We sell power units and spares to builders of small radio-controlled jets, and our airframe customers want a ducted fan unit for their 50 mm class foam models.
It will be sold complete with its electric motor; the builder supplies the battery and speed controller.

1. At least 700 g of static thrust on a fully charged three-cell lithium battery (12.6 V).
2. It runs from the sensorless controllers our customers already own: 40 A at most, and 240,000 electrical rpm at most. Connection is by three leads with 3.5 mm male bullet plugs.
3. Full throttle for 45 seconds at a time, in outside air up to 35 °C.
4. It fits existing foam cradles, which locate on a diameter of 55.4 mm, within 0.3 mm. It is held by glue or by a strap 20 mm wide, and must not creep forward under thrust.
5. No larger than 70 mm in diameter at the intake and 85 mm long, leads apart.
6. Some airframes have their own inlet duct. The flared intake must come off without damage, yet stay on in flight.
7. No more than 95 g with leads.
8. The fan must stay whole at the highest speed the motor can reach unloaded on 12.6 V.
9. No joint in the drive may slip or break at three times full-throttle torque.
10. Smooth running through the whole throttle range, whether glued in foam or strapped.
11. The motor shows the purple metalwork by which our range is known.
12. 30,000 units a year.
13. We have plastics moulding, machining, presswork, casting, heat treatment, finishing, coil winding and assembly, with outside suppliers of standard hardware, magnets, bearings, wire and electrical fittings.

The designer's answer:

**What 700 g asks of a 55.4 mm cradle**

The cradle fixes the outside. I take 0.95 mm a side for raised bands that stop the unit creeping, and about 1.4 mm for the wall. That leaves a bore of 50.7 mm at the blades. With a 21.4 mm hub the open ring is π/4 × (50.7² − 21.4²) = 1,660 mm². For 6.9 N the air must leave at √(6.9 / (1.2 × 0.00166)) = 59 m/s, which takes 6.9 × 59 / 2 = 200 W in the air alone. The controller allows 12.6 × 40 = 504 W, so there is room for losses.

I aim for about 790 g at 55,000 rpm and 34 A. The jet is then 62 m/s. For the structure I use 9.5 N of thrust and 0.1 N·m of torque.

**Where the motor goes**

An outrunner gives high torque for its length. Mine is 25.6 mm across, and I put it behind the duct, in the jet. Inside the duct it would need a hub of about 29 mm, with running clearance and a wall. The open area falls to 1,360 mm² and the power for equal thrust rises by 10%, to about 37 A. That is still within the controller, but the motor is shut away from the air. A motor slim enough for the present hub, about 18 mm, needs twice the magnet length for the same torque, since torque goes with diameter squared times length. The 85 mm limit leaves room for the motor behind, so it goes there.

**Keeping a 3 mm shaft out of resonance**

This layout puts the fan far ahead of the motor. With the front bearing in the motor's mounting plate, the blades would hang 28 mm beyond it. A 3 mm steel shaft is then only about 66 N/mm stiff, and with 6 g of fan, spinner and adapter it whirls near 30,000 rpm, in mid-throttle.

So the motor base grows a tower, 8.8 mm across and 25 mm long, which carries the front bearing through the duct's motor seat and into the fan's hollow hub. The bearing's middle is now 3.2 mm behind the blades' middle. The tower itself has 3 × 69,000 × 231 / 23.5³ = 3,700 N/mm. I estimate the shaft's first whirl above 70,000 rpm, still to be tested.

**Six poles, nine teeth**

I wind for 4,900 rpm/V, so the unloaded speed is 61,700 rpm. Six magnets give 185,000 electrical rpm; eight would give 247,000, over the controller's limit. Four would need a steel ring about 2 mm thick to carry the flux, against 1.3 mm with six.

The stator is 20 mm across, in 54 sheets of 0.2 mm electrical steel. At 55,000 rpm the field alternates at 2,750 Hz, and eddy loss rises with the square of thickness: 0.35 mm sheet would have three times as much. Each tooth carries 13 turns of two 0.28 mm strands; a phase is three coils in parallel, and the phases are joined in delta. Neodymium magnets 1.1 mm thick leave a gap of 0.4 mm. They sit inside the ring, so rotation presses them outward against it.

Torque is 9.55 / 4,900 × 34 = 0.066 N·m, so three times that is 0.2 N·m.

**Fan and vanes**

The fan has eleven blades, 5 mm deep along the axis. Five blades of the same total chord would be 11 mm deep and reach further past the bearing. The 96 mm pitch advances 88 m/s at 55,000 rpm, which leaves slip over the 62 m/s of the air. The torque leaves about 25° of swirl at mid-span. Eight vanes, which meet the flow at 22° and end along the axis, straighten it and also hold the motor. Eleven and eight share no factor, so blades never pass all the vanes together.

Duct, fan and spinner are injection moulded in PA6-GF30, for stiffness and for 30,000 a year. The blades don't overlap in plan, so a two-plate mould makes the fan. The duct's bore has 0.7° of draft; at the blades the tip gap stays close to 0.5 mm. A moulded hole could not centre the motor well enough for that gap, so the duct's hole is reamed to 9 mm for an 8.98 mm register on the base.

The intake flare is a separate ABS ring, snapped over three barbs with 45° ramps. A square ledge would hold harder but would not let it off.

**Metal parts**

Base and end cap are turned from 6061 bar and anodised purple; die-cast alloys take the dye poorly. The base's register, mounting face and front bearing seat come from one chucking. The flux ring is cut from mild steel pipe. The shaft is hardened 420 stainless, ground. The adapter that carries the fan is 7075.

Bearings (683ZZ, 3 × 7 × 3 mm), magnets, screws, clip, shims, wire, plugs and sleeves are bought.

**How thrust and torque pass**

The fan pulls forward on the spinner and its M2 screw, then on the adapter, whose set screws stand in sunk flats on the shaft. The shaft pulls the end cap against the rear bearing, and the base presses forward on the duct's seat. The four motor screws only clamp. An E-clip ahead of the front bearing stops the bell sliding back.

Torque runs from the magnets through the ring's bond and the end cap's press fit to the shaft, through the set screws to the adapter, and through two flats to the fan.

**Order of assembly**

1. Bake the sheets into a pack, coat it, wind it and test it.
2. Press the shaft into the end cap, bond on the flux ring and magnets, and balance this bell.
3. Bond the stator on the base, solder and pot the leads, and bond in the bearings.
4. Put a shim on the shaft and slide in the bell; fit the front shim, clip and adapter, and tighten its set screws. The adapter is 8.5 mm across, so it and the tower pass through the duct's 9 mm hole together.
5. Screw the motor in from the front with washers, at 0.09 N·m.
6. Fit fan, spinner and screw; balance with putty between the hub's ribs, taking the spinner off to add it.
7. Push on the intake ring, then solder and sleeve the plugs.

**Check against the brief**

1. Thrust: estimated 790 g at 12.6 V; to be tested. It falls to about 630 g when the battery sags to 11.1 V.
2. Controller: 185,000 of 240,000 electrical rpm and 3.5 mm plugs, met. Current is estimated at 34 A; to be tested.
3. Heat: about 40 W lost, at an estimated 0.6 W/K in the jet, is 67 K, so about 100 °C on a 35 °C day. The magnets are a 150 °C grade; the lead joints' sleeves stand 135 °C. To be tested.
4. Cradle: 55.4 mm over the bands. That they keep within 0.3 mm isn't shown; moulding spread and the nylon's swelling in damp air must be added up. They are 3.1 mm wide and leave 20.3 mm between them for the strap, so the unit can move 0.3 mm at most before the rear band stops it. Bands 2 mm wide would let it slide 2.5 mm. Glued, the bands carry only 7.7 / (π × 55.4 × 6.2) = 0.007 MPa. Creep: met.
5. Size: 63 mm across and 74.3 mm long, against 70 and 85. Met.
6. Intake: estimated to pull off at 26 to 76 N, against about 4 N of suction. To be tested; the upper end is a stiff pull.
7. Mass: 78 g, and 82 g even if the leads' 4 g come on top, of 95 g allowed. Met by calculation.
8. Overspeed: a 0.16 g blade at 18 mm radius pulls 120 N at 61,700 rpm, or 17 MPa over its 7 mm² root. The peak in the root fillet is estimated near 70 MPa, against a strength of about 110. To be tested by spinning.
9. Drive: the end cap's press fit holds over 0.7 N·m. At 0.2 N·m the ring's bond to the cap sees 200 / (11.5 × π × 23 × 2) = 0.12 MPa and the magnets' bonds less, little for epoxy. Each set screw takes 200 / (2 × 0.9) = 110 N at the edge of its flat, only 110 / (π × 2.5 × 2.7) = 5 MPa in its thread. The fan's two nylon flats are the weakest joint. At 0.2 N·m they see 6 × 200 / (3.2 × 3.55²) = 30 MPa at their edges, against about 110. Met by calculation.
10. Smoothness: not met on these estimates, still to be tested, and my main concern. The whole motor can rock on the nylon seat and vanes, at an estimated 54,000 to 66,000 rpm when clamped and near 25,000 and 52,000 in foam. These lie in the running range, so the final balancing to G6.3 can't be skipped. The duct's seat and vanes must also become more than 61.7² / 54² = 1.3 times as stiff, to lift the clamped rocking above top speed, at some cost in mass and perhaps thrust. In foam that lifts the two resonances to 25,000 × √1.3 = 28,500 and 52,000 × √1.3 = 59,300 rpm at most. Both stay in the range, and the upper one may fall on the 55,000 rpm of full throttle, so runs in foam must show whether a finer balance grade is needed.
11. Purple: base and end cap. Met.
12. Volume: moulds, a progressive die and bar work suit 30,000 a year. Capacity is still open: cycle times for winding and balancing must be worked out.
13. Means: the made parts need only the listed processes; the rest is bought. Met.

The bearings stay open too. They have no preload spring, only 0.1 mm of end play set by a shim, and greased 683ZZ are commonly rated near 50,000 rpm. Before release I must choose bearings rated for 61,700 rpm and work out whether they need a spring. I accept one more trade-off. The blades' tails are 0.5 to 0.6 mm thick so that the mould fills, at some cost in drag.

I haven't yet drawn the stiffer seat and vanes in the model that follows. They hold up its release, because they change the duct's mould. Still to be worked out is how the give divides between the two, and so where to add material: the washers leave the seat's wall only 0.1 mm to grow inward, and a wider seat or thicker vanes narrow the jet.

design.py (build123d, millimetres) builds the pieces and their assembly, and ends with product, the parts list, where each made piece names the folder of its shop programs. Its other words: bodies: what moves as one, the first standing still; joins: how the copies of a body hold; joints: a tree, each at 0 in the pose drawn; cables: drawn only; order: each copy with the way it comes from, and how far; show: about six seconds of the product at work; stands: false if it is held, hung or bolted down; mounted: what a wall, door or bench holds; part_of: the larger machine; in_place: wound, tied or threaded where it sits; yearly: how many are made in a year; spec: the ratings, loads, sizes and flows of such a product.

FILE: design.py
"""50 mm electric ducted fan with a 2627 outrunner, 4900 rpm/V. It is drawn intake up and turns counter-clockwise from above.
At 12.6 V it works out at about 55,000 rpm, 34 A and 790 g of thrust; the shaft's own first whirl lies above 70,000 rpm.
The speed controller, sold apart, switches and protects it."""
from math import cos, pi, radians, sin, tan

from build123d import *


DRAFT, SHUT_OFF = tan(radians(0.7)), tan(radians(3))
PLAY, GLUE = 0.2, 0.03  # on the diameter of a moulded fit; a bond line
UP = (Align.CENTER, Align.CENTER, Align.MIN)
DOWN = (Align.CENTER, Align.CENTER, Align.MAX)

# Shaft and bearings
SHAFT_D, SHAFT_L, SHAFT_CHAMFER = 3, 59.5, 0.3
FLAT_DEPTH, FLAT_W, FLAT_ANGLES = 0.3, 3, (0, 120)  # sunk, so that their ends hold the set screws against the thrust
CLIP_GROOVE_D, CLIP_GROOVE_W, CLIP_D, CLIP_T = 2.3, 0.7, 6, 0.6  # DIN 6799 2.3
BEARING_D, BEARING_W, INNER_RING_D, BEARING_PLAY, SEAT_EDGE = 7, 3, 4.3, 0.02, 0.15  # bonded seats for shielded 683ZZ bearings
SHIM_D, SHIM_T, END_PLAY = 5, 0.3, 0.1  # the front shim is picked for 0.05 to 0.2 of end play

# End cap, from its rear face
MOTOR_D = 25.6
CAP_NOSE_D, CAP_HUB_D, CAP_CONE_H, CAP_RIM_H = 9.6, 8.8, 6, 1
CAP_KNEE_D, CAP_KNEE_H = 14, 3.3  # where the spokes flatten
CAP_SPIGOT_H, CAP_SPIGOT_PLAY, CAP_SHAFT_FIT, LEAD_IN = 2, 0.03, 0.03, 0.3
CAP_FLOOR, CAP_FLOOR_D, CAP_BORE = 5.5, 17, 21
FINGER_H, NOTCH_PLAY = 1.5, 0.04  # fingers on the spigot space the magnets
SPOKES, SPOKE_W, SPOKE_AT = 3, 3.8, -72
WINDOW_D, WINDOW_R = 20.2, 1.3

# Flux ring and magnets
FLUX_L, FLUX_EDGE = 13, 0.15
FLUX_BORE = 23  # its wall closes the flux between the magnets
MAGNETS, MAGNET_ARC, MAGNET_AT = 6, 40, 55
MAGNET_T = 1.1  # air gap 0.4
MAGNET_ANGLES = [MAGNET_AT + 360 / MAGNETS * k for k in range(MAGNETS)]
MAGNET_L = FLUX_L - CAP_SPIGOT_H

# Stator
STATOR_D, YOKE_D, TEETH, TOOTH_W = 20, 11.4, 9, 2.8
SHOE_AT, SLOT_MOUTH, SLOT_R = 8.7, 1.6, 0.3
LAMINATIONS, LAMINATION_T = 54, 0.2  # thin, for 2,750 Hz
STATOR_BORE, KEY_D = 8.66, 1.2  # the notch lines the sheets up on the stacking mandrel, and the stator with the lead slot
STACK = LAMINATIONS * LAMINATION_T
TURNS, STRANDS, STRAND_D = 13, 2, 0.28  # on each tooth; a phase is three coils in parallel
ROWS, ROW_W, ROW_STEP, COIL_AT, END_TURN, INSULATION = 4, 0.6, 0.4, 6.1, 2.6, 0.1

# Base, from its mounting face
BASE_H, BASE_RIM_H, NECK_D, NECK_H = 5.5, 1, 20.8, 0.7
PLATE_T, RECESS_D, TUBE_SHOULDER_D, TUBE_D, TUBE_BORE = 3.75, 22.4, 10, 8.6, 6
TOWER_D, TOWER_L = 8.8, 25  # it carries the front bearing up to the blades, which keeps the first whirl above top speed
REGISTER_D, REGISTER_PLAY, REGISTER_H = 9, 0.02, 2.3  # it centres the motor in the duct's reamed hole
VENT_D, VENT_OFFSET = 3.7, 25  # a vent to each side of a screw, save at the lead slot
MOUNTS, MOUNT_D, MOUNT_L, MOUNT_HEAD_D, MOUNT_PCD, MOUNT_AT = 4, 2, 6, 3.8, 14, 7.5  # ISO 4762 M2 screws
WASHER_D, MOUNT_CLEAR, WASHER_T = 5, 2.2, 0.3  # ISO 7089 M2
MOUNT_ANGLES = [MOUNT_AT + 360 / MOUNTS * k for k in range(MOUNTS)]
LEAD_AT, LEAD_SLOT_W, LEAD_SLOT_H, LEAD_SLOT_FROM, LEAD_SLOT_R = MOUNT_AT + 180 / MOUNTS, 9.6, 4.2, 6.5, 2.5
VENT_ANGLES = [a + side * VENT_OFFSET for a in MOUNT_ANGLES for side in (-1, 1) if abs(a + side * VENT_OFFSET - LEAD_AT) > VENT_OFFSET]
SKIRT_TOP, SKIRT_FOOT = Vector(NECK_D / 2, 0, -NECK_H), Vector(MOTOR_D / 2, 0, BASE_RIM_H - BASE_H)
VENT = Plane((SKIRT_TOP + SKIRT_FOOT) / 2, z_dir=(SKIRT_FOOT - SKIRT_TOP).cross(Vector(0, 1, 0)))
VENT_DEPTH = 6

# Duct, from its rear rim
DUCT_D, DUCT_L, BAND_D, BAND_H, BAND_SLOPE, BAND_R = 53.5, 29, 55.4, 3.1, 0.1, 0.3  # the bands leave 20.3 for the 20 mm strap
DUCT_BORE, SPIGOT_D, SPIGOT_H = 50.7, 52.5, 2.5  # the bore holds at the blades
BARBS, BARB, BARB_AT, BARB_R = 3, 0.4, 1.1, 10  # the intake ring flexes over them, and pulls off over their ramps
BARB_PRELOAD = 0.1  # the ring's ramp is drawn this far into the barbs, which pull it down on the band
SEAT_END_D, SEAT_DROP = 21.2, 7.5
SEAT_D, SEAT_H, SEAT_BORE, SEAT_FLOOR = 21.8, 14.5, 19.2, 2.5
VANES, VANE_AT = 8, 22.5
VANE_T, VANE_TAIL_T, VANE_R, VANE_TURN = 1.1, 0.9, 32, 22

# Intake ring, from its rear face
LIP_D, RING_H, RING_D, RING_STRAIGHT = 63, 8.3, 55, 3
LIP_R = 0.45  # a full round in place of a thin edge

# Rotor, from its rear face
ROTOR_D, BLADES, BLADE_H, BLADE_PITCH, BLADE_FOOT = 49.7, 11, 5, 96, 1.2
BLADE_ROOT_T, BLADE_TIP_T, CAMBER, BLADE_FILLET = 1.4, 1.2, 0.02, 0.5
AEROFOIL = ((0, 0.42), (0.2, 0.82), (0.6, 1), (0.85, 0.9), (1, 0.68))  # share of the chord from the tail, and of the thickness; a tail of 0.5 is the least that fills
BLADE_STATIONS = (9.7, 15, 20, 25.2)  # radii of the sections
HUB_D, HUB_H, HUB_WALL, WEB_T, RIB_T = 21.4, 9, 1.2, 1.5, 0.9
TAPER_D, TAPER_H, TAPER, SKIRT_GAP = 18.4, 1.2, 1 / 3, 0.3  # the spinner seats on this taper, with its skirt clear of the hub
BOSS_D, BOSS_FOOT, BOSS_L = 9, 7.8, 7
PILOT_D, PILOT_DEPTH = 6, 3.8  # reamed, to centre the rotor on the adapter
HUB_TOP, BOSS_TOP = HUB_H + TAPER_H, BOSS_FOOT + BOSS_L

# Spinner and its screw
SPINNER_H, SPINNER_TIP_D, SPINNER_R = 14.5, 3.7, 120
SPINNER_WALL, SPINNER_TIP_T, SPINNER_HOLE = 1.3, 2.5, 2.2
NOSE_HEAD_D, NOSE_HEAD_H = 3.5, 1.3  # JIS B 1111 pan head
NOSE_SCREW_D, NOSE_SCREW_L = 2, 8

# Adapter, from its rear face
ADAPTER_D, ADAPTER_L, ADAPTER_BORE, ADAPTER_BORE_L, ADAPTER_CHAMFER = 8.5, 17.4, 3.01, 8.3, 0.3
SHROUD_D, SHROUD_L = 6.4, 0.4  # its floor seats on the E-clip, and its wall keeps the clip from flying off
SET_SCREW_D, SET_SCREW_L, SET_SCREW_AT = 2.5, 3, 2.9  # ISO 4026 M2.5; together they press the shaft against the far side of the bore
PILOT_PLAY, PILOT_L, DRIVE_D, DRIVE_AF = 0.01, 3.5, 5.5, 4.2
NOSE_D, NOSE_TAP_L, NOSE_DRILL_D, NOSE_DRILL_L = 3.8, 5.2, 1.6, 6

# Leads and 3.5 mm bullet plugs
LEAD_D = 2.4
LINK_D, TAIL_D = 0.7, 1  # the bundles of strands between coils, and the six coil ends that go to one lead
JOINT_AT, JOINT_D, JOINT_L, JOINT_SLEEVE_T, JOINT_SLEEVE_L = 8, 1.8, 5, 0.3, 12  # soldered laps between winding and leads
PLUG_D, PLUG_L, PLUG_NOSE, PLUG_END_R, CUP_D, CUP_L = 3.5, 8, 2.2, 0.8, 4.5, 5
SLEEVE_D, SLEEVE_TAIL_D, SLEEVE_NECK, SLEEVE_TAIL, SLEEVE_BEND = 5.5, 3.3, 1.6, 8.3, 18

# Heights above the floor
BELL_GAP = 1
HUB_GAP = 1
FLUX_Z = CAP_CONE_H + CAP_RIM_H
MAGNET_Z = FLUX_Z + CAP_SPIGOT_H
STACK_Z = MAGNET_Z + (MAGNET_L - STACK) / 2
TUBE_Z = CAP_FLOOR + SHIM_T
MOUNT_Z = FLUX_Z + FLUX_L + BELL_GAP + BASE_H
TOWER_Z = MOUNT_Z + TOWER_L
CLIP_Z = TOWER_Z + SHIM_T + END_PLAY
ADAPTER_Z = CLIP_Z + CLIP_T - SHROUD_L
SET_SCREW_Z = ADAPTER_Z + SET_SCREW_AT
DUCT_Z = MOUNT_Z + SEAT_DROP
RING_Z = DUCT_Z + DUCT_L - SPIGOT_H
ROTOR_Z = DUCT_Z + SEAT_H + HUB_GAP
SPINNER_Z = ROTOR_Z + HUB_H
TUBE_L, TUBE_SHOULDER = MOUNT_Z - TUBE_Z, MOUNT_Z - STACK_Z - STACK
ADAPTER_SHOULDER = ROTOR_Z + BOSS_FOOT - ADAPTER_Z
CAP_H = MAGNET_Z + FINGER_H


def polar(r, angle, z=0):
    return Vector(r * cos(radians(angle)), r * sin(radians(angle)), z)


def bore_r(z):
    """The duct's inner radius at z above its rear rim."""
    return DUCT_BORE / 2 + (z - (ROTOR_Z - DUCT_Z + BLADE_FOOT + BLADE_H / 2)) * DRAFT


def vane_point(angle, offset=0):
    """On a vane's camber line, which leaves along the axis at the rear rim; offset is toward the convex side."""
    return polar(VANE_R + offset, angle) - Vector(VANE_R, 0)


def blade_row(r):
    """Trailing edge, middle and leading edge of a blade's camber line at radius r, and its thickness."""
    span = 2 * pi * r * BLADE_H / BLADE_PITCH
    trail, lead = Vector(-span / 2, BLADE_FOOT), Vector(span / 2, BLADE_FOOT + BLADE_H)
    out = (r - BLADE_STATIONS[0]) / (BLADE_STATIONS[-1] - BLADE_STATIONS[0])
    return trail, (trail + lead) / 2 + Vector(-BLADE_H, span) * CAMBER, lead, BLADE_ROOT_T + (BLADE_TIP_T - BLADE_ROOT_T) * out


def behind_vane():
    """The room behind a vane's hollow side, which the mould's rear half forms."""
    nose = vane_point(VANE_TURN)
    edge = nose - Vector(VANE_T / 2 + 0.05, 0)
    with BuildPart() as room:
        with BuildSketch(Plane.YZ):
            with BuildLine():
                ThreePointArc((0, 0), vane_point(VANE_TURN / 2), nose)
                Polyline(nose, edge, (edge.X - edge.Y * SHUT_OFF, 0), (0, 0))
            make_face()
        extrude(amount=DUCT_D / 2)
    return room.part


def make_duct(hole=REGISTER_D):
    band, body, spigot, seat = BAND_D / 2, DUCT_D / 2, SPIGOT_D / 2, SEAT_D / 2
    ledge, catch, floor = DUCT_L - SPIGOT_H, DUCT_L - SPIGOT_H + BARB_AT, SEAT_FLOOR - SEAT_DROP
    with BuildPart() as vane:
        with BuildSketch(Plane.YZ):
            with BuildLine():
                Polyline((-VANE_T / 2, 0), (-VANE_TAIL_T / 2, -SEAT_DROP), (VANE_TAIL_T / 2, -SEAT_DROP), (VANE_T / 2, 0))
                back = ThreePointArc([vane_point(a, VANE_T / 2) for a in (0, VANE_TURN / 2, VANE_TURN)])
                face = ThreePointArc([vane_point(a, -VANE_T / 2) for a in (0, VANE_TURN / 2, VANE_TURN)])
                TangentArc(back @ 1, face @ 1, tangent=back % 1)
            make_face()
        extrude(amount=body - 1)
        with BuildSketch(Plane.XZ):  # the trailing edge sweeps back to the end of the seat
            Polygon((SEAT_END_D / 2 + 0.6, -SEAT_DROP), (band, -SEAT_DROP), (band, 0), (bore_r(0) - 1, 0), align=None)
        extrude(amount=VANE_T, both=True, mode=Mode.SUBTRACT)
    with BuildPart() as pads:  # they turn the draft of bore and seat round behind each vane
        with BuildSketch(Plane.XZ):
            for r, way in ((bore_r(0), -1), (seat, 1)):
                Polygon((r, 0), (r + way * SEAT_H * DRAFT, SEAT_H), (r - way / 2, SEAT_H), (r - way / 2, 0), align=None)
        revolve(axis=Axis.Z)
        add(behind_vane(), mode=Mode.INTERSECT)
    with BuildPart() as barb:  # a crescent that fades into the spigot at both ends
        with BuildSketch(Plane.XZ.rotated((0, 0, -22))):
            Polygon((BARB_R - 0.2, catch - 0.2), (BARB_R + BARB, catch + BARB), (BARB_R + BARB, catch + BARB + 0.2), (BARB_R - 0.1, DUCT_L - 0.1),
                    (BARB_R - 0.2, DUCT_L - 0.1), align=None)
        revolve(axis=Axis.Z, revolution_arc=44)
    with BuildPart() as duct:
        with BuildSketch(Plane.XZ) as section:
            Polygon((bore_r(0), 0), (band, 0), (band, BAND_H - BAND_SLOPE), (body, BAND_H), (body, ledge - BAND_H),
                    (band, ledge - BAND_H + BAND_SLOPE), (band, ledge), (spigot, ledge), (spigot, DUCT_L), (bore_r(DUCT_L), DUCT_L), align=None)
            fillet(section.vertices().group_by(Axis.X)[-1], BAND_R)
            Polygon((0, -SEAT_DROP), (SEAT_END_D / 2, -SEAT_DROP), (seat, 0), (seat - SEAT_H * DRAFT, SEAT_H), (0, SEAT_H), align=None)
        revolve(axis=Axis.Z)
        with PolarLocations(0, VANES, VANE_AT):
            add(vane.part)
            add(pads.part)
        with PolarLocations(spigot - BARB_R, BARBS, 90):
            add(barb.part)
        with Locations((0, 0, floor)):
            Cone(SEAT_BORE / 2, SEAT_BORE / 2 + (SEAT_H - floor) * DRAFT, SEAT_H - floor, align=UP, mode=Mode.SUBTRACT)
        with BuildSketch(Plane.XY.offset(floor)):
            Circle(hole / 2)
            with PolarLocations(MOUNT_PCD / 2, MOUNTS, MOUNT_AT):
                Circle(MOUNT_CLEAR / 2)
        extrude(amount=-SEAT_FLOOR, mode=Mode.SUBTRACT)
        with Locations((0, 0, -SEAT_DROP)):
            Cone(hole / 2 + LEAD_IN, hole / 2, LEAD_IN, align=UP, mode=Mode.SUBTRACT)
    return duct.part


def make_intake_ring():
    socket, groove, lip = (SPIGOT_D + PLAY) / 2, SPIGOT_D / 2 + BARB, Vector(LIP_D / 2 - LIP_R, RING_H - LIP_R)
    throat, waist = (bore_r(DUCT_L), SPIGOT_H), (RING_D / 2 + 2 * RING_STRAIGHT * DRAFT, RING_STRAIGHT)
    ramp = [(r, BARB_AT + BARB_PRELOAD + r - SPIGOT_D / 2) for r in (groove, socket)]
    with BuildPart() as ring:
        with BuildSketch(Plane.XZ):
            with BuildLine():
                Polyline(throat, (groove - 0.2, SPIGOT_H), (groove, SPIGOT_H - 0.3), *ramp,
                         (socket, 0.4), (socket + 0.2, 0), (RING_D / 2 - 0.2, 0), (RING_D / 2, 0.2), waist)
                rim = CenterArc(lip, LIP_R, -72, 168)
                TangentArc(rim @ 0, waist, tangent=-(rim % 0))
                TangentArc(rim @ 1, throat, tangent=rim % 1)
            make_face()
        revolve(axis=Axis.Z)
    return ring.part


def make_rotor(pilot=PILOT_D):
    hub, inner, boss, ceiling, shoulder = HUB_D / 2, HUB_D / 2 - HUB_WALL, BOSS_D / 2, HUB_TOP - WEB_T, HUB_H - SKIRT_GAP
    rim = TAPER_D / 2 - TAPER_H * TAPER
    with BuildPart() as blade:
        for r in BLADE_STATIONS:
            *points, thickness = blade_row(r)
            camber = Edge.make_three_point_arc(*points)
            with BuildSketch(Plane.YZ.offset(r)):
                with BuildLine():
                    back, face = (Spline([camber @ at + (camber % at).rotate(Axis.Z, side) * share * thickness / 2 for at, share in AEROFOIL]) for side in (90, -90))
                    TangentArc(back @ 1, face @ 1, tangent=back % 1)
                    TangentArc(face @ 0, back @ 0, tangent=-(face % 0))
                make_face()
        loft()
        Cylinder(ROTOR_D / 2, HUB_H, align=UP, mode=Mode.INTERSECT)
    with BuildPart() as rib:  # a gusset on each side of the web
        with BuildSketch(Plane.YZ):
            Polygon(*[(side * (RIB_T / 2 + swell), z) for side in (1, -1) for swell, z in ((0, 0), (0.1, ceiling + WEB_T / 2), (0, BOSS_TOP))[::side]], align=None)
        extrude(amount=hub)
        with BuildSketch(Plane.XZ):
            Polygon((boss - 0.5, BOSS_FOOT + 0.9), (inner + 0.2, HUB_H / 3), (inner + 0.2, ceiling - 1), (rim - 0.3, HUB_TOP - 0.3), (boss - 0.5, BOSS_TOP - 0.3), align=None)
        extrude(amount=RIB_T, both=True, mode=Mode.INTERSECT)
    with BuildPart() as rotor:
        with BuildSketch(Plane.XZ) as section:
            Polygon((0, BOSS_FOOT), (boss, BOSS_FOOT), (boss, ceiling), (inner - 2, ceiling), (inner - 0.1, ceiling - 1.9), (inner, 0), (hub, 0), (hub, shoulder),
                    (TAPER_D / 2 + SKIRT_GAP * TAPER, shoulder), (rim, HUB_TOP), (boss, HUB_TOP), (boss - 0.1, BOSS_TOP), (0, BOSS_TOP), align=None)
            fillet([section.vertices().sort_by_distance((boss, z))[0] for z in (ceiling, HUB_TOP)], 0.3)
        revolve(axis=Axis.Z)
        with PolarLocations(0, BLADES, 180 / BLADES):
            add(blade.part)
        fillet(rotor.edges(Select.NEW), BLADE_FILLET)
        with PolarLocations(0, BLADES, 180 / BLADES):
            add(rib.part)
        with BuildSketch():
            Circle((DRIVE_D + PLAY / 2) / 2)
            Rectangle(DRIVE_AF + PLAY / 2, BOSS_D, mode=Mode.INTERSECT)
        extrude(amount=BOSS_TOP, mode=Mode.SUBTRACT)
        with Locations((0, 0, BOSS_FOOT)):
            Cylinder(pilot / 2, PILOT_DEPTH, align=UP, mode=Mode.SUBTRACT)
    return rotor.part


def make_spinner():
    socket, hole, roof = TAPER_D / 2, SPINNER_HOLE / 2, SPINNER_H - SPINNER_TIP_T
    skirt, tip = (HUB_D / 2 - 0.3, 0.9), (SPINNER_TIP_D / 2, SPINNER_H)
    with BuildPart() as spinner:
        with BuildSketch(Plane.XZ):
            with BuildLine():
                Polyline(tip, (hole, SPINNER_H), (hole, roof), (tip[0], roof), (HUB_D / 2 - SPINNER_WALL - 1.1, TAPER_H + 0.8),
                         (socket - (TAPER_H + SKIRT_GAP) * TAPER, TAPER_H + SKIRT_GAP), (socket, 0), (HUB_D / 2, 0), skirt)
                RadiusArc(tip, skirt, SPINNER_R)
            make_face()
        revolve(axis=Axis.Z)
    return spinner.part


def drilled(d, depth):
    """A hole's half section from its mouth, with the drill's point: (radius, depth)."""
    return [(d / 2, depth), (0, depth + d / 2 / tan(radians(59)))]


def make_adapter():
    body, edge, pilot = ADAPTER_D / 2, ADAPTER_CHAMFER, (PILOT_D - PILOT_PLAY) / 2
    drive, neck = ADAPTER_SHOULDER + PILOT_L, ADAPTER_SHOULDER + BOSS_L
    with BuildPart() as adapter:
        with BuildSketch(Plane.XZ):
            Polygon((ADAPTER_BORE / 2, SHROUD_L), (SHROUD_D / 2, SHROUD_L), (SHROUD_D / 2, 0), (body - edge, 0), (body, edge),
                    (body, ADAPTER_SHOULDER), (pilot, ADAPTER_SHOULDER), (pilot, drive - edge), (DRIVE_D / 2, drive), (DRIVE_D / 2, neck),
                    (NOSE_D / 2, neck), (NOSE_D / 2, ADAPTER_L - edge), (NOSE_D / 2 - edge, ADAPTER_L), (NOSE_SCREW_D / 2, ADAPTER_L),
                    (NOSE_SCREW_D / 2, ADAPTER_L - NOSE_TAP_L), (NOSE_DRILL_D / 2, ADAPTER_L - NOSE_TAP_L),
                    *[(r, ADAPTER_L - z) for r, z in drilled(NOSE_DRILL_D, NOSE_DRILL_L)], *drilled(ADAPTER_BORE, ADAPTER_BORE_L)[::-1], align=None)
        revolve(axis=Axis.Z)
        with Locations((0, 0, drive)), PolarLocations(DRIVE_AF / 2 + 1, 2):
            Box(2, DRIVE_D, neck - drive, align=UP, mode=Mode.SUBTRACT)
        with Locations([Plane((0, 0, SET_SCREW_AT), z_dir=polar(1, a)).location for a in FLAT_ANGLES]):
            Cylinder(SET_SCREW_D / 2, ADAPTER_D, align=UP, mode=Mode.SUBTRACT)
    return adapter.part

def base_blank():
    seat, bore, post, shoulder = (BEARING_D + BEARING_PLAY) / 2, TUBE_BORE / 2, TUBE_D / 2, TUBE_SHOULDER_D / 2
    tower, register = TOWER_D / 2, (REGISTER_D - REGISTER_PLAY) / 2
    with BuildPart() as base:
        with BuildSketch(Plane.XZ) as section:
            Polygon((seat, TOWER_L), (tower, TOWER_L), (tower, REGISTER_H + LEAD_IN), (register, REGISTER_H), (register, 0), (NECK_D / 2, 0),
                    (NECK_D / 2, -NECK_H), (MOTOR_D / 2, BASE_RIM_H - BASE_H), (MOTOR_D / 2, -BASE_H), (RECESS_D / 2, -BASE_H), (RECESS_D / 2, -PLATE_T),
                    (shoulder, -PLATE_T), (shoulder, -TUBE_SHOULDER), (post, -TUBE_SHOULDER), (post, -TUBE_L), (seat, -TUBE_L),
                    (seat, BEARING_W - TUBE_L), (bore, BEARING_W - TUBE_L), (bore, TOWER_L - BEARING_W), (seat, TOWER_L - BEARING_W), align=None)
            rear, *_, front = section.vertices().group_by(Axis.Y)
            chamfer(rear + front, SEAT_EDGE)
        revolve(axis=Axis.Z)
    return base.part


def lead_slot():
    with BuildPart() as slot:
        with BuildSketch():
            with PolarLocations(LEAD_SLOT_FROM + MOTOR_D / 4, 1, LEAD_AT):
                RectangleRounded(MOTOR_D / 2, LEAD_SLOT_W, LEAD_SLOT_R)
        extrude(amount=-LEAD_SLOT_H)
    return slot.part

def in_slot(k, r):
    """Where lead k lies in the base's slot, r from the axis."""
    pitch = LEAD_D + 2 * JOINT_SLEEVE_T + 0.1
    return polar(r, LEAD_AT, 0.2 + pitch / 2 - LEAD_SLOT_H) + polar((k - 1) * pitch, LEAD_AT + 90)


JOINTS = [Plane(in_slot(k, JOINT_AT), z_dir=polar(1, LEAD_AT)).location for k in range(3)]


def make_joint_sleeve():
    """Shrunk over a soldered lap and the end of the lead's insulation."""
    bore = [(JOINT_D / 2, 0), (JOINT_D / 2, JOINT_L - 0.5), (LEAD_D / 2, JOINT_L), (LEAD_D / 2, JOINT_SLEEVE_L)]
    with BuildPart() as sleeve:
        with BuildSketch(Plane.XZ):
            Polygon(*[(r + JOINT_SLEEVE_T, z) for r, z in bore], *bore[::-1], align=None)
        revolve(axis=Axis.Z)
    return sleeve.part


def make_potting():
    """Epoxy that fills the slot round the sleeved joints and the winding's ends, so that a pull on a lead ends in the base."""
    with BuildPart() as potting:
        add(base_blank())
        add(lead_slot(), mode=Mode.INTERSECT)
        with Locations(JOINTS):
            Cylinder(JOINT_D / 2 + JOINT_SLEEVE_T, JOINT_SLEEVE_L, align=UP, mode=Mode.SUBTRACT)
    return potting.part


def make_base():
    with BuildPart() as base:
        add(base_blank())
        with Locations([Rot(0, 0, a) * VENT.location for a in VENT_ANGLES]):
            Cylinder(VENT_D / 2, 2 * VENT_DEPTH, mode=Mode.SUBTRACT)
        with PolarLocations(MOUNT_PCD / 2, MOUNTS, MOUNT_AT):
            Hole(MOUNT_D / 2, BASE_H)
        add(lead_slot(), mode=Mode.SUBTRACT)
    return base.part


def cap_windows():
    with BuildSketch() as windows:
        Circle(WINDOW_D / 2)
        Circle(CAP_HUB_D / 2, mode=Mode.SUBTRACT)
        with PolarLocations(WINDOW_D / 2, SPOKES, SPOKE_AT):
            Rectangle(WINDOW_D, SPOKE_W, mode=Mode.SUBTRACT)
        fillet(windows.vertices(), WINDOW_R)
    return windows.sketch


def notch_wall(r):
    """On the wall of the magnet's notch that lies about +X, r from the axis."""
    return polar(r, MAGNET_ARC / 2) + polar(NOTCH_PLAY / 2, MAGNET_ARC / 2 + 90)


def make_end_cap():
    hole, spigot, windows = (SHAFT_D - CAP_SHAFT_FIT) / 2, (FLUX_BORE - CAP_SPIGOT_PLAY) / 2, cap_windows()
    with BuildPart() as cap:
        with BuildSketch(Plane.XZ):
            Polygon((hole, 0), (CAP_NOSE_D / 2, 0), (CAP_KNEE_D / 2, CAP_KNEE_H), (MOTOR_D / 2, CAP_CONE_H), (MOTOR_D / 2, FLUX_Z),
                    (spigot, FLUX_Z), (spigot, CAP_H - LEAD_IN), (spigot - LEAD_IN / 2, CAP_H), (CAP_BORE / 2, CAP_H),
                    (CAP_BORE / 2, FLUX_Z), (CAP_FLOOR_D / 2, CAP_FLOOR), (hole, CAP_FLOOR), align=None)
        revolve(axis=Axis.Z)
        extrude(windows, amount=MAGNET_Z, dir=(0, 0, 1), mode=Mode.SUBTRACT)
        with BuildSketch(Plane.XY.offset(MAGNET_Z)):
            a, b = notch_wall(CAP_FLOOR_D / 2), notch_wall(MOTOR_D / 2)
            with PolarLocations(0, MAGNETS, MAGNET_AT):
                Polygon((a.X, -a.Y), (b.X, -b.Y), b, a, align=None)
        extrude(amount=FINGER_H, mode=Mode.SUBTRACT)
    return cap.part


def make_shaft():
    with BuildPart() as shaft:
        Cylinder(SHAFT_D / 2, SHAFT_L, align=UP)
        chamfer(shaft.edges().filter_by(GeomType.CIRCLE), SHAFT_CHAMFER)
        with BuildSketch(Plane.XY.offset(CLIP_Z)):
            Circle(SHAFT_D)
            Circle(CLIP_GROOVE_D / 2, mode=Mode.SUBTRACT)
        extrude(amount=CLIP_GROOVE_W, mode=Mode.SUBTRACT)
        with Locations([Rot(0, 0, a) * Pos(SHAFT_D / 2, 0, SET_SCREW_Z) for a in FLAT_ANGLES]):
            Box(2 * FLAT_DEPTH, SHAFT_D, FLAT_W, mode=Mode.SUBTRACT)
    return shaft.part


def tube(outside, bore, length):
    with BuildPart() as part:
        Cylinder(outside / 2, length, align=UP)
        Hole(bore / 2)
    return part.part


def make_flux_ring():
    with BuildPart() as ring:
        add(tube(MOTOR_D, FLUX_BORE, FLUX_L))
        chamfer(ring.edges().group_by(Axis.Z)[0], FLUX_EDGE)
    return ring.part


def slot_corners():
    """The winding slot between the first two teeth, from its mouth round to its mouth: (x, y, corner radius)."""
    half, way = 180 / TEETH, polar(1, 180 / TEETH)
    mouth = lambda r: way * r + polar(SLOT_MOUTH / 2, half - 90)
    under_shoe = (SHOE_AT - SLOT_MOUTH / 2 * way.Y) / way.X
    root = (YOKE_D / 2 - TOOTH_W / 2 * way.Y) / way.X
    side = [(mouth(STATOR_D / 2 + 0.6), 0), (mouth(under_shoe), SLOT_R), (Vector(SHOE_AT, TOOTH_W / 2), SLOT_R / 2), (Vector(root, TOOTH_W / 2), SLOT_R)]
    return [(p.X, p.Y, r) for p, r in side + [(way * 2 * p.dot(way) - p, r) for p, r in side[::-1]]]


def make_lamination():
    with BuildSketch() as slot:
        Polygon(*[corner[:2] for corner in slot_corners()], align=None)
        for x, y, r in slot_corners()[1:-1]:
            fillet(slot.vertices().sort_by_distance((x, y))[0], r)
    with BuildPart() as lamination:
        with BuildSketch():
            Circle(STATOR_D / 2)
            Circle(STATOR_BORE / 2, mode=Mode.SUBTRACT)
            with Locations((STATOR_BORE / 2, 0)):
                Circle(KEY_D / 2, mode=Mode.SUBTRACT)
            with PolarLocations(0, TEETH):
                add(slot.sketch, mode=Mode.SUBTRACT)
        extrude(amount=LAMINATION_T)
    return lamination.part


def make_stator_coat(lamination):
    """Epoxy on the teeth and in the slots, so that the stamped edges can't cut the wire's enamel."""
    outline = lamination.faces().sort_by(Axis.Z)[0]
    with BuildPart() as coat:
        with BuildSketch():
            add(outline)
            offset(amount=INSULATION)
            Circle(SHOE_AT + 0.7, mode=Mode.INTERSECT)
            Circle(TUBE_SHOULDER_D / 2 + INSULATION, mode=Mode.SUBTRACT)
        extrude(amount=STACK / 2 + INSULATION, both=True)
        extrude(outline, amount=STACK / 2, both=True, mode=Mode.SUBTRACT)
    return coat.part


def make_coil():
    """Turns of magnet wire round the tooth on +X, in rows that build up as the slot widens."""
    with BuildPart() as coil:
        for k in range(ROWS):
            x = COIL_AT + k * ROW_W
            half = x * tan(pi / TEETH) - GLUE
            with BuildSketch(Plane.YZ.offset(x)):
                RectangleRounded(2 * half, STACK + 2 * (END_TURN - (ROWS - 1 - k) * ROW_STEP), half - 0.4)
                Rectangle(TOOTH_W + 2 * INSULATION, STACK + 2 * INSULATION, mode=Mode.SUBTRACT)
            row = extrude(amount=ROW_W, mode=Mode.PRIVATE)
            add(row.solid().fillet(0.2, [e for f in row.faces().filter_by(Axis.X) for e in f.outer_wire().edges()]))
    return coil.part


def make_magnet():
    with BuildPart() as magnet:
        with BuildSketch(Plane.XZ.rotated((0, 0, -MAGNET_ARC / 2))):
            with Locations((FLUX_BORE / 2 - MAGNET_T, 0)):
                Rectangle(MAGNET_T - GLUE, MAGNET_L, align=Align.MIN)
        revolve(axis=Axis.Z, revolution_arc=MAGNET_ARC)
    return magnet.part


def make_outer_ring():
    with BuildPart() as ring:
        Cylinder(BEARING_D / 2, BEARING_W, align=UP)
        Hole(INNER_RING_D / 2 + 0.05)
        with Locations((0, 0, 0), (0, 0, BEARING_W - 0.3)):
            Cylinder(2.85, 0.3, align=UP, mode=Mode.SUBTRACT)
    return ring.part


def make_clip():
    with BuildPart() as clip:
        with BuildSketch():
            Circle(CLIP_D / 2)
            Circle(CLIP_GROOVE_D / 2, mode=Mode.SUBTRACT)
            Polygon((0, -0.97), (1, -0.97), (3, -1.6), (3, 1.6), (1, 0.97), (0, 0.97), align=None, mode=Mode.SUBTRACT)
        extrude(amount=CLIP_T)
    return clip.part


def make_motor_screw():
    with BuildPart() as screw:
        Cylinder(MOUNT_HEAD_D / 2, MOUNT_D, align=UP)
        chamfer(screw.edges().sort_by(Axis.Z)[-1], 0.2)
        Cylinder(MOUNT_D / 2, MOUNT_L, align=DOWN)
        with BuildSketch(Plane.XY.offset(MOUNT_D)):
            RegularPolygon(0.75, 6, major_radius=False)
        extrude(amount=-1, mode=Mode.SUBTRACT)
    return screw.part


def make_set_screw():
    with BuildPart() as screw:
        Cylinder(SET_SCREW_D / 2, SET_SCREW_L, align=DOWN)
        chamfer(screw.edges().sort_by(Axis.Z)[0], 0.3)
        with BuildSketch():
            RegularPolygon(0.65, 6, major_radius=False)
        extrude(amount=-1.2, mode=Mode.SUBTRACT)
    return screw.part


def make_spinner_screw():
    with BuildPart() as screw:
        Cylinder(NOSE_HEAD_D / 2, NOSE_HEAD_H, align=UP)
        fillet(screw.edges().sort_by(Axis.Z)[-1], 0.5)
        Cylinder(NOSE_SCREW_D / 2, NOSE_SCREW_L, align=DOWN)
        with BuildSketch(Plane.XY.offset(NOSE_HEAD_H)):
            Rectangle(2.2, 0.5)
            Rectangle(0.5, 2.2)
        extrude(amount=-0.9, mode=Mode.SUBTRACT)
    return screw.part


def make_plug():
    """From its tip: nose, slotted spring cage, solder cup."""
    pin, cage = PLUG_D / 2, (PLUG_NOSE + 0.3, PLUG_L - 0.9)
    with BuildPart() as plug:
        with BuildSketch(Plane.XZ) as section:
            with BuildLine():
                Polyline((pin - 0.1, cage[1]), (pin - 0.25, cage[1]), (pin - 0.25, cage[1] + 0.3), (pin, cage[1] + 0.3), (pin, PLUG_L), (CUP_D / 2, PLUG_L),
                         (CUP_D / 2, PLUG_L + CUP_L), (LEAD_D / 2, PLUG_L + CUP_L), (LEAD_D / 2, PLUG_L + 1), (0, PLUG_L + 1), (0, 0), (pin, 0),
                         (pin, PLUG_NOSE), (pin - 0.25, PLUG_NOSE), (pin - 0.25, cage[0]), (pin - 0.1, cage[0]))
                SagittaArc((pin - 0.1, cage[1]), (pin - 0.1, cage[0]), 0.25)
            make_face()
            fillet(section.vertices().sort_by_distance((pin, 0))[0], PLUG_END_R)
        revolve(axis=Axis.Z)
        with Locations((0, 0, sum(cage) / 2)), PolarLocations(pin + 0.1, 6):
            Box(0.8, 0.35, cage[1] - cage[0] - 0.8, mode=Mode.SUBTRACT)
    return plug.part


SLEEVE_NECK_AT = Pos(0, 0, PLUG_L + CUP_L) * Rot(0, SLEEVE_BEND, 0) * Pos(0, 0, SLEEVE_NECK)


def make_sleeve():
    """Shrunk on the plug's cup and on the lead, which bends it toward +X."""
    with BuildPart() as sleeve:
        with Locations((0, 0, PLUG_L)):
            Cylinder(SLEEVE_D / 2, CUP_L, align=UP)
        fillet(sleeve.edges().sort_by(Axis.Z)[0], 0.3)
        for cup, tail, mode in ((SLEEVE_D, SLEEVE_TAIL_D, Mode.ADD), (CUP_D, LEAD_D, Mode.SUBTRACT)):
            with BuildSketch(Plane.XY.offset(PLUG_L + CUP_L)):
                Circle(cup / 2)
            with BuildSketch(Plane(SLEEVE_NECK_AT)):
                Circle(tail / 2)
            loft(mode=mode)
            with Locations(SLEEVE_NECK_AT):
                Cylinder(tail / 2, SLEEVE_TAIL, align=UP, mode=mode)
        with Locations((0, 0, PLUG_L)):
            Cylinder(CUP_D / 2, CUP_L, align=UP, mode=Mode.SUBTRACT)
    return sleeve.part


def on_tip(x, y, toward, lean, bend):
    """A plug that rests on its tip at x, y and leans toward a heading; bend turns its sleeve."""
    z = (PLUG_D / 2 - PLUG_END_R) * sin(radians(lean)) + PLUG_END_R * (1 - cos(radians(lean)))
    return Pos(x, y, z) * Rot(0, 0, toward) * Rot(0, lean, 0) * Rot(0, 0, bend)


PLUGS = [on_tip(75, -7.5, 155, 30, 0), on_tip(76.5, 5, 155, 36, -65), on_tip(68.8, 0, 166, 30, -70)]
LEAD_COLOURS = ["#f0583c rubber", "#1c4fc0 rubber", "black rubber"]
LEAD_LOOPS = [[((32, 24, 29.5), (1, 0.1, 0.15)), ((48, 14, 29.5), (1, -1.3, -0.15))],
              [((32, 27, 28.7), (1, 0.3, 0.1)), ((50, 22, 27.3), (1, -0.6, -0.45))],
              [((32, 30.5, 29.8), (1, 0.4, 0.1)), ((49, 25, 26.4), (1, -1.2, -0.4))]]
TOOTH_ANGLES = [LEAD_AT + (k - 1) * 360 / TEETH for k in range(TEETH)]
COIL_TOP = STACK_Z + STACK + END_TURN


def cable(d, finish, points):
    return {"d": d, "finish": finish, "through": [["frame", list(p), list(way)] for p, way in points]}


def lead_at(k, r):
    return in_slot(k, r) + Vector(0, 0, MOUNT_Z)


def coil_start(k):
    return polar(COIL_AT + ROW_W / 2, TOOTH_ANGLES[k], COIL_TOP - (ROWS - 1) * ROW_STEP)


def lead(k):
    """Silicone lead, 18 AWG: from its joint in the base's slot, under the duct, and soldered into its plug's cup."""
    out, sleeve, cup = polar(1, LEAD_AT), Plane(PLUGS[k] * SLEEVE_NECK_AT).offset(SLEEVE_TAIL), Plane(PLUGS[k]).offset(PLUG_L + 1)
    return cable(LEAD_D, LEAD_COLOURS[k], [(lead_at(k, JOINT_AT + JOINT_L), out), (lead_at(k, JOINT_AT + JOINT_SLEEVE_L), out), *LEAD_LOOPS[k],
                                           (sleeve.origin, -sleeve.z_dir), (cup.origin, -cup.z_dir)])


def tail(k):
    """From the start of phase k, a corner of the delta, up into its sleeve, where it is lapped on the lead's core and soldered."""
    out, under = polar(1, LEAD_AT), lead_at(k, JOINT_AT - 0.4) - Vector(0, 0, JOINT_D / 2)
    return cable(TAIL_D, "copper", [(coil_start(k), under - coil_start(k)), (under, (0, 0, 1)), (lead_at(k, JOINT_AT), out), (lead_at(k, JOINT_AT + JOINT_L), out)])


def link(k):
    """From the last turn of coil k to the first of the next: all nine are wound the same way round, and form a ring."""
    to, side = (k + 1) % TEETH, TOOTH_ANGLES[k] + 17
    last_turn = polar(COIL_AT + ROWS * ROW_W, side, COIL_TOP - (ROWS - 1) * ROW_STEP)
    return cable(LINK_D, "copper", [(last_turn, coil_start(to) - last_turn), (coil_start(to), polar(1, TOOTH_ANGLES[to] + 110))])


def bridge(k):
    """From the start of coil k, the shorter way round, to the start of its phase: the ring becomes three deltas in parallel."""
    to = k % 3
    start, sweep = TOOTH_ANGLES[k], (TOOTH_ANGLES[to] - TOOTH_ANGLES[k] + 180) % 360 - 180
    way, r, z = sweep / abs(sweep), (TUBE_SHOULDER_D / 2 + COIL_AT) / 2, COIL_TOP - (to + 0.5) * LINK_D
    arc = [(polar(r, a, z), polar(way, a + 90)) for a in (start + 20 * way, start + sweep / 2, start + sweep - 20 * way)]
    return cable(LINK_D, "copper", [(coil_start(k), polar(way, start + 90 + 30 * way)), *arc, (coil_start(to), polar(way, start + sweep + 90 - 30 * way))])


if __name__ == "__main__":
    lamination, coil, magnet, plug, sleeve = make_lamination(), make_coil(), make_magnet(), make_plug(), make_sleeve()
    outer_ring, inner_ring, shim = make_outer_ring(), tube(INNER_RING_D, SHAFT_D, BEARING_W), tube(SHIM_D, SHAFT_D + 0.1, SHIM_T)
    motor_screw, washer, set_screw, joint_sleeve = make_motor_screw(), tube(WASHER_D, MOUNT_CLEAR, WASHER_T), make_set_screw(), make_joint_sleeve()
    bearings = [Pos(0, 0, TUBE_Z), Pos(0, 0, TOWER_Z - BEARING_W)]
    mounts = [Pos(polar(MOUNT_PCD / 2, a, MOUNT_Z + SEAT_FLOOR)) for a in MOUNT_ANGLES]
    assembly = Compound(children=[
        Pos(0, 0, DUCT_Z) * make_duct(),  # Duct-1
        Pos(0, 0, RING_Z) * make_intake_ring(),  # Intake ring-1
        Pos(0, 0, MOUNT_Z) * make_base(),  # Motor base-1
        *[place * washer for place in mounts],  # Washer
        *[place * Pos(0, 0, WASHER_T) * motor_screw for place in mounts],  # Motor screw
        *[Pos(0, 0, STACK_Z + STACK - (k + 1) * LAMINATION_T) * Rot(0, 0, LEAD_AT) * lamination for k in range(LAMINATIONS)],  # Lamination
        Pos(0, 0, STACK_Z + STACK / 2) * Rot(0, 0, LEAD_AT) * make_stator_coat(lamination),  # Stator coat-1
        *[Pos(0, 0, MOUNT_Z) * place * joint_sleeve for place in JOINTS],  # Joint sleeve
        Pos(0, 0, MOUNT_Z) * make_potting(),  # Lead potting-1
        *[Pos(0, 0, STACK_Z + STACK / 2) * Rot(0, 0, a) * coil for a in TOOTH_ANGLES],  # Coil
        *[place * outer_ring for place in bearings],  # Bearing outer ring
        *[place * inner_ring for place in bearings],  # Bearing inner ring
        Pos(0, 0, 0) * make_shaft(),  # Shaft-1
        Pos(0, 0, 0) * make_end_cap(),  # End cap-1
        Pos(0, 0, FLUX_Z) * make_flux_ring(),  # Flux ring-1
        *[Pos(0, 0, MAGNET_Z) * Rot(0, 0, a) * magnet for a in MAGNET_ANGLES[::2]],  # Magnet
        *[Pos(0, 0, MAGNET_Z) * Rot(0, 0, a) * magnet for a in MAGNET_ANGLES[1::2]],  # Reverse magnet
        *[Pos(0, 0, z) * shim for z in (CAP_FLOOR, TOWER_Z)],  # Shim
        Pos(0, 0, CLIP_Z) * make_clip(),  # E-clip-1
        Pos(0, 0, ADAPTER_Z) * make_adapter(),  # Adapter-1
        *[Rot(0, 0, a) * Pos(SHAFT_D / 2 - FLAT_DEPTH + SET_SCREW_L, 0, SET_SCREW_Z) * Rot(0, 90, 0) * set_screw for a in FLAT_ANGLES],  # Set screw
        Pos(0, 0, ROTOR_Z) * make_rotor(),  # Fan rotor-1
        Pos(0, 0, SPINNER_Z) * make_spinner(),  # Spinner-1
        Pos(0, 0, SPINNER_Z + SPINNER_H) * make_spinner_screw(),  # Spinner screw-1
        *[place * plug for place in PLUGS],  # Bullet plug
        *[place * sleeve for place in PLUGS],  # Heat-shrink sleeve
    ])


def copies(name, count):
    return [f"{name}-{k + 1}" for k in range(count)]


def put(names, way, travel):
    return {"put": names if isinstance(names, list) else [names], "from": list(way), "travel": travel}


FRONT, REAR = (0, 0, 1), (0, 0, -1)
NYLON = {"material": "PA6-GF30", "finish": "#34373b plastic"}
ARC_MAGNET = {"material": "neodymium", "finish": "nickel", "grams": 0.68}
ALL_MAGNETS = copies("Magnet", MAGNETS // 2) + copies("Reverse magnet", MAGNETS // 2)
SHEETS = copies("Lamination", LAMINATIONS)
ANODISED = {"material": "aluminium 6061-T6", "finish": "#b04f9f anodised aluminium"}

product = {
    "name": "50 mm electric ducted fan",
    "yearly": 30000,

    "pieces": {
        "Duct": {"folder": "duct", **NYLON},
        "Intake ring": {"folder": "intake_ring", "material": "ABS", "finish": "#3a3c3f plastic"},  # flexes over the barbs, and doesn't swell off them
        "Fan rotor": {"folder": "rotor", **NYLON},
        "Spinner": {"folder": "spinner", **NYLON},
        "Motor base": {"folder": "base", **ANODISED},
        "End cap": {"folder": "end_cap", **ANODISED},
        "Flux ring": {"folder": "flux_ring", "material": "mild steel S235", "finish": "blackened steel"},
        "Shaft": {"folder": "shaft", "material": "stainless steel 420", "finish": "stainless steel"},
        "Adapter": {"folder": "adapter", "material": "aluminium 7075-T6", "finish": "aluminium"},
        "Lamination": {"folder": "lamination", "material": "electrical steel M270-35A", "finish": "steel"},  # in its 0.2 mm gauge, NO20-13 (EN 10303), with bonding varnish
        # These three are bought as powder, wire and paste, and take their shape on the motor
        "Stator coat": {"bought": "epoxy resin insulating powder, class 180", "material": "epoxy resin", "finish": "#2f7d4f paint", "grams": 0.2},
        "Coil": {"bought": f"enamelled copper wire class 200, {TURNS} turns of {STRANDS} strands {STRAND_D} mm, for 12.6 V 38 A", "material": "copper", "finish": "copper", "grams": 0.5},
        "Lead potting": {"bought": "epoxy potting resin, class 180", "material": "epoxy resin", "finish": "black plastic", "grams": 0.15},
        "Magnet": {"bought": "arc magnet NdFeB N33SH, nickel plated, north inside", **ARC_MAGNET},
        "Reverse magnet": {"bought": "arc magnet NdFeB N33SH, nickel plated, south inside", **ARC_MAGNET},
        "Bearing outer ring": {"bought": "BEARING 683"},  # the shielded 683ZZ, 3 x 7 x 3
        "Bearing inner ring": {"bought": "BEARING 683"},
        "Shim": {"bought": "shim washer 3 x 5 x 0.3", "material": "brass", "finish": "brass", "grams": 0.03},
        "E-clip": {"bought": "DIN6799 2.3"},
        "Motor screw": {"bought": "ISO4762 M2x6"},  # 0.09 N m, for 14 MPa under the washer; set with threadlocker
        "Set screw": {"bought": "ISO4026 M2.5x3"},  # set with threadlocker
        "Washer": {"bought": "ISO7089 M2"},
        "Spinner screw": {"bought": "pan head screw JIS B 1111 M2x8, locking lacquer", "material": "steel", "finish": "#1550d0 paint", "grams": 0.3,
                          "threads": [{"male": True, "d": NOSE_SCREW_D, "pitch": 0.4, "from": [0, 0, 0], "to": [0, 0, -NOSE_SCREW_L]}]},
        "Bullet plug": {"bought": "bullet plug 3.5 mm male, gold plated, 60 A", "material": "brass", "finish": "gold", "grams": 1.1},
        "Joint sleeve": {"bought": "heat-shrink tube 3.2/1.6, 12 long, 135 C", "material": "polyolefin", "finish": "#2b2b2d rubber", "grams": 0.03},
        "Heat-shrink sleeve": {"bought": "heat-shrink tube 6/2, 15 long", "material": "polyolefin", "finish": "#2b2b2d rubber", "grams": 0.1},
    },
    "bodies": {
        "frame": ["Duct-1"],
        "rotor": ["Shaft-1", "End cap-1", "Flux ring-1", *ALL_MAGNETS, *copies("Bearing inner ring", 2), *copies("Shim", 2), "E-clip-1",
                  "Adapter-1", *copies("Set screw", 2), "Fan rotor-1", "Spinner-1", "Spinner screw-1"],
    },

    "joins": [
        ["Intake ring-1", "Duct-1", "snap"],
        ["Shaft-1", "End cap-1", "press"],
        ["Flux ring-1", "End cap-1", "glue"],  # heat-cured epoxy for 150 C, as under magnets and laminations
        ["E-clip-1", "Shaft-1", "snap"],
        *[[name, "Flux ring-1", "glue"] for name in ALL_MAGNETS],
        *[[*pair, "glue"] for pair in zip(SHEETS, SHEETS[1:])],  # their varnish is baked into one pack
        *[[name, "Motor base-1", "glue"] for name in SHEETS],  # the pack is bonded on the tube as one
        ["Stator coat-1", "Lamination-1", "glue"],  # fused on the whole stack
        *[[name, "Stator coat-1", "tie"] for name in copies("Coil", TEETH)],  # wound round the tooth and varnished
        *[["Lead potting-1", name, "glue"] for name in ("Motor base-1", *copies("Joint sleeve", 3))],
        *[[name, "Motor base-1", "glue"] for name in copies("Bearing outer ring", 2)],  # retaining compound
        *[[*pair, "press"] for pair in zip(copies("Heat-shrink sleeve", 3), copies("Bullet plug", 3))],  # shrunk on by heat
    ],
    "joints": [{"name": "fan", "type": "hinge", "on": "frame", "moves": "rotor", "at": [0, 0, MOUNT_Z], "axis": [0, 0, 1]}],  # it also has end play
    "cables": [*map(lead, range(3)), *map(tail, range(3)), *map(link, range(TEETH)), *map(bridge, range(3, TEETH))],
    "order": [
        {"group": "bell", "steps": [
            {"put": ["End cap-1"]}, put("Shaft-1", FRONT, 10), put("Flux ring-1", FRONT, 40),
            put(ALL_MAGNETS, FRONT, 15), put("Shim-1", FRONT, 60)]},  # then balanced with putty in the cap's dish
        {"group": "stator", "steps": [  # coated, wound and tested by itself, with both ends open to the winder
            {"put": SHEETS[:1]}, *[put(name, REAR, 2) for name in SHEETS[1:]],  # the die drops them on a keyed mandrel, on which they are clamped and baked
            {"put": ["Stator coat-1"], "in_place": "poured"},  # sprayed on as powder and baked
            *[{"put": [name], "in_place": "wound"} for name in copies("Coil", TEETH)]]},
        {"group": "motor", "steps": [
            {"put": ["Motor base-1"]}, put("@stator", REAR, 20),
            *[put(name, polar(1, LEAD_AT), 14) for name in copies("Joint sleeve", 3)], {"put": ["Lead potting-1"], "in_place": "poured"},
            put(["Bearing outer ring-1", "Bearing inner ring-1"], REAR, 6), put(["Bearing outer ring-2", "Bearing inner ring-2"], FRONT, 6),
            put("@bell", REAR, 60), put("Shim-2", FRONT, 10), put("E-clip-1", (-1, 0, 0), 15), put("Adapter-1", FRONT, 10),
            *[put(name, polar(1, a), 6) for name, a in zip(copies("Set screw", 2), FLAT_ANGLES)]]},
        {"put": ["Duct-1"]}, put("@motor", REAR, 45), put(copies("Washer", MOUNTS), FRONT, 48), put(copies("Motor screw", MOUNTS), FRONT, 48),
        put("Fan rotor-1", FRONT, 22), put("Spinner-1", FRONT, 12),
        put("Spinner screw-1", FRONT, 12),  # 0.05 N m with the bell held clamps the rotor with 125 N; then balanced to G6.3 with putty between the hub's ribs
        put("Intake ring-1", FRONT, 16),
        put(copies("Bullet plug", 3), FRONT, 10),  # soldered on the leads, with the sleeves threaded on first
        *[put(name, Plane(place).z_dir, 8) for name, place in zip(copies("Heat-shrink sleeve", 3), PLUGS)],
    ],
    "show": [{"move": {"fan": 360}, "seconds": 2}, {"move": {"fan": 2520}, "seconds": 4, "steady": True}],
    "spec": {
        "size": [None, LIP_D, 74], "grams": 78, "volts": 12.6, "watts": 478,
        "loads": [{"on": "Fan rotor-1", "newtons": 9.5, "way": [0, 0, 1], "at": [0, 0, ROTOR_Z + HUB_H]}, {"joint": "fan", "newton_metres": 0.1}],
        "flows": [{"of": "air", "bar": 0.03, "in": [0, -18, RING_Z + 4], "out": [0, -18, DUCT_Z + 1], "bore": 5}],
    },
    "stands": False,
    "mounted": ["Duct-1"],  # glued or clamped in the airframe, between its bands
    "part_of": "radio-controlled model jet",
}
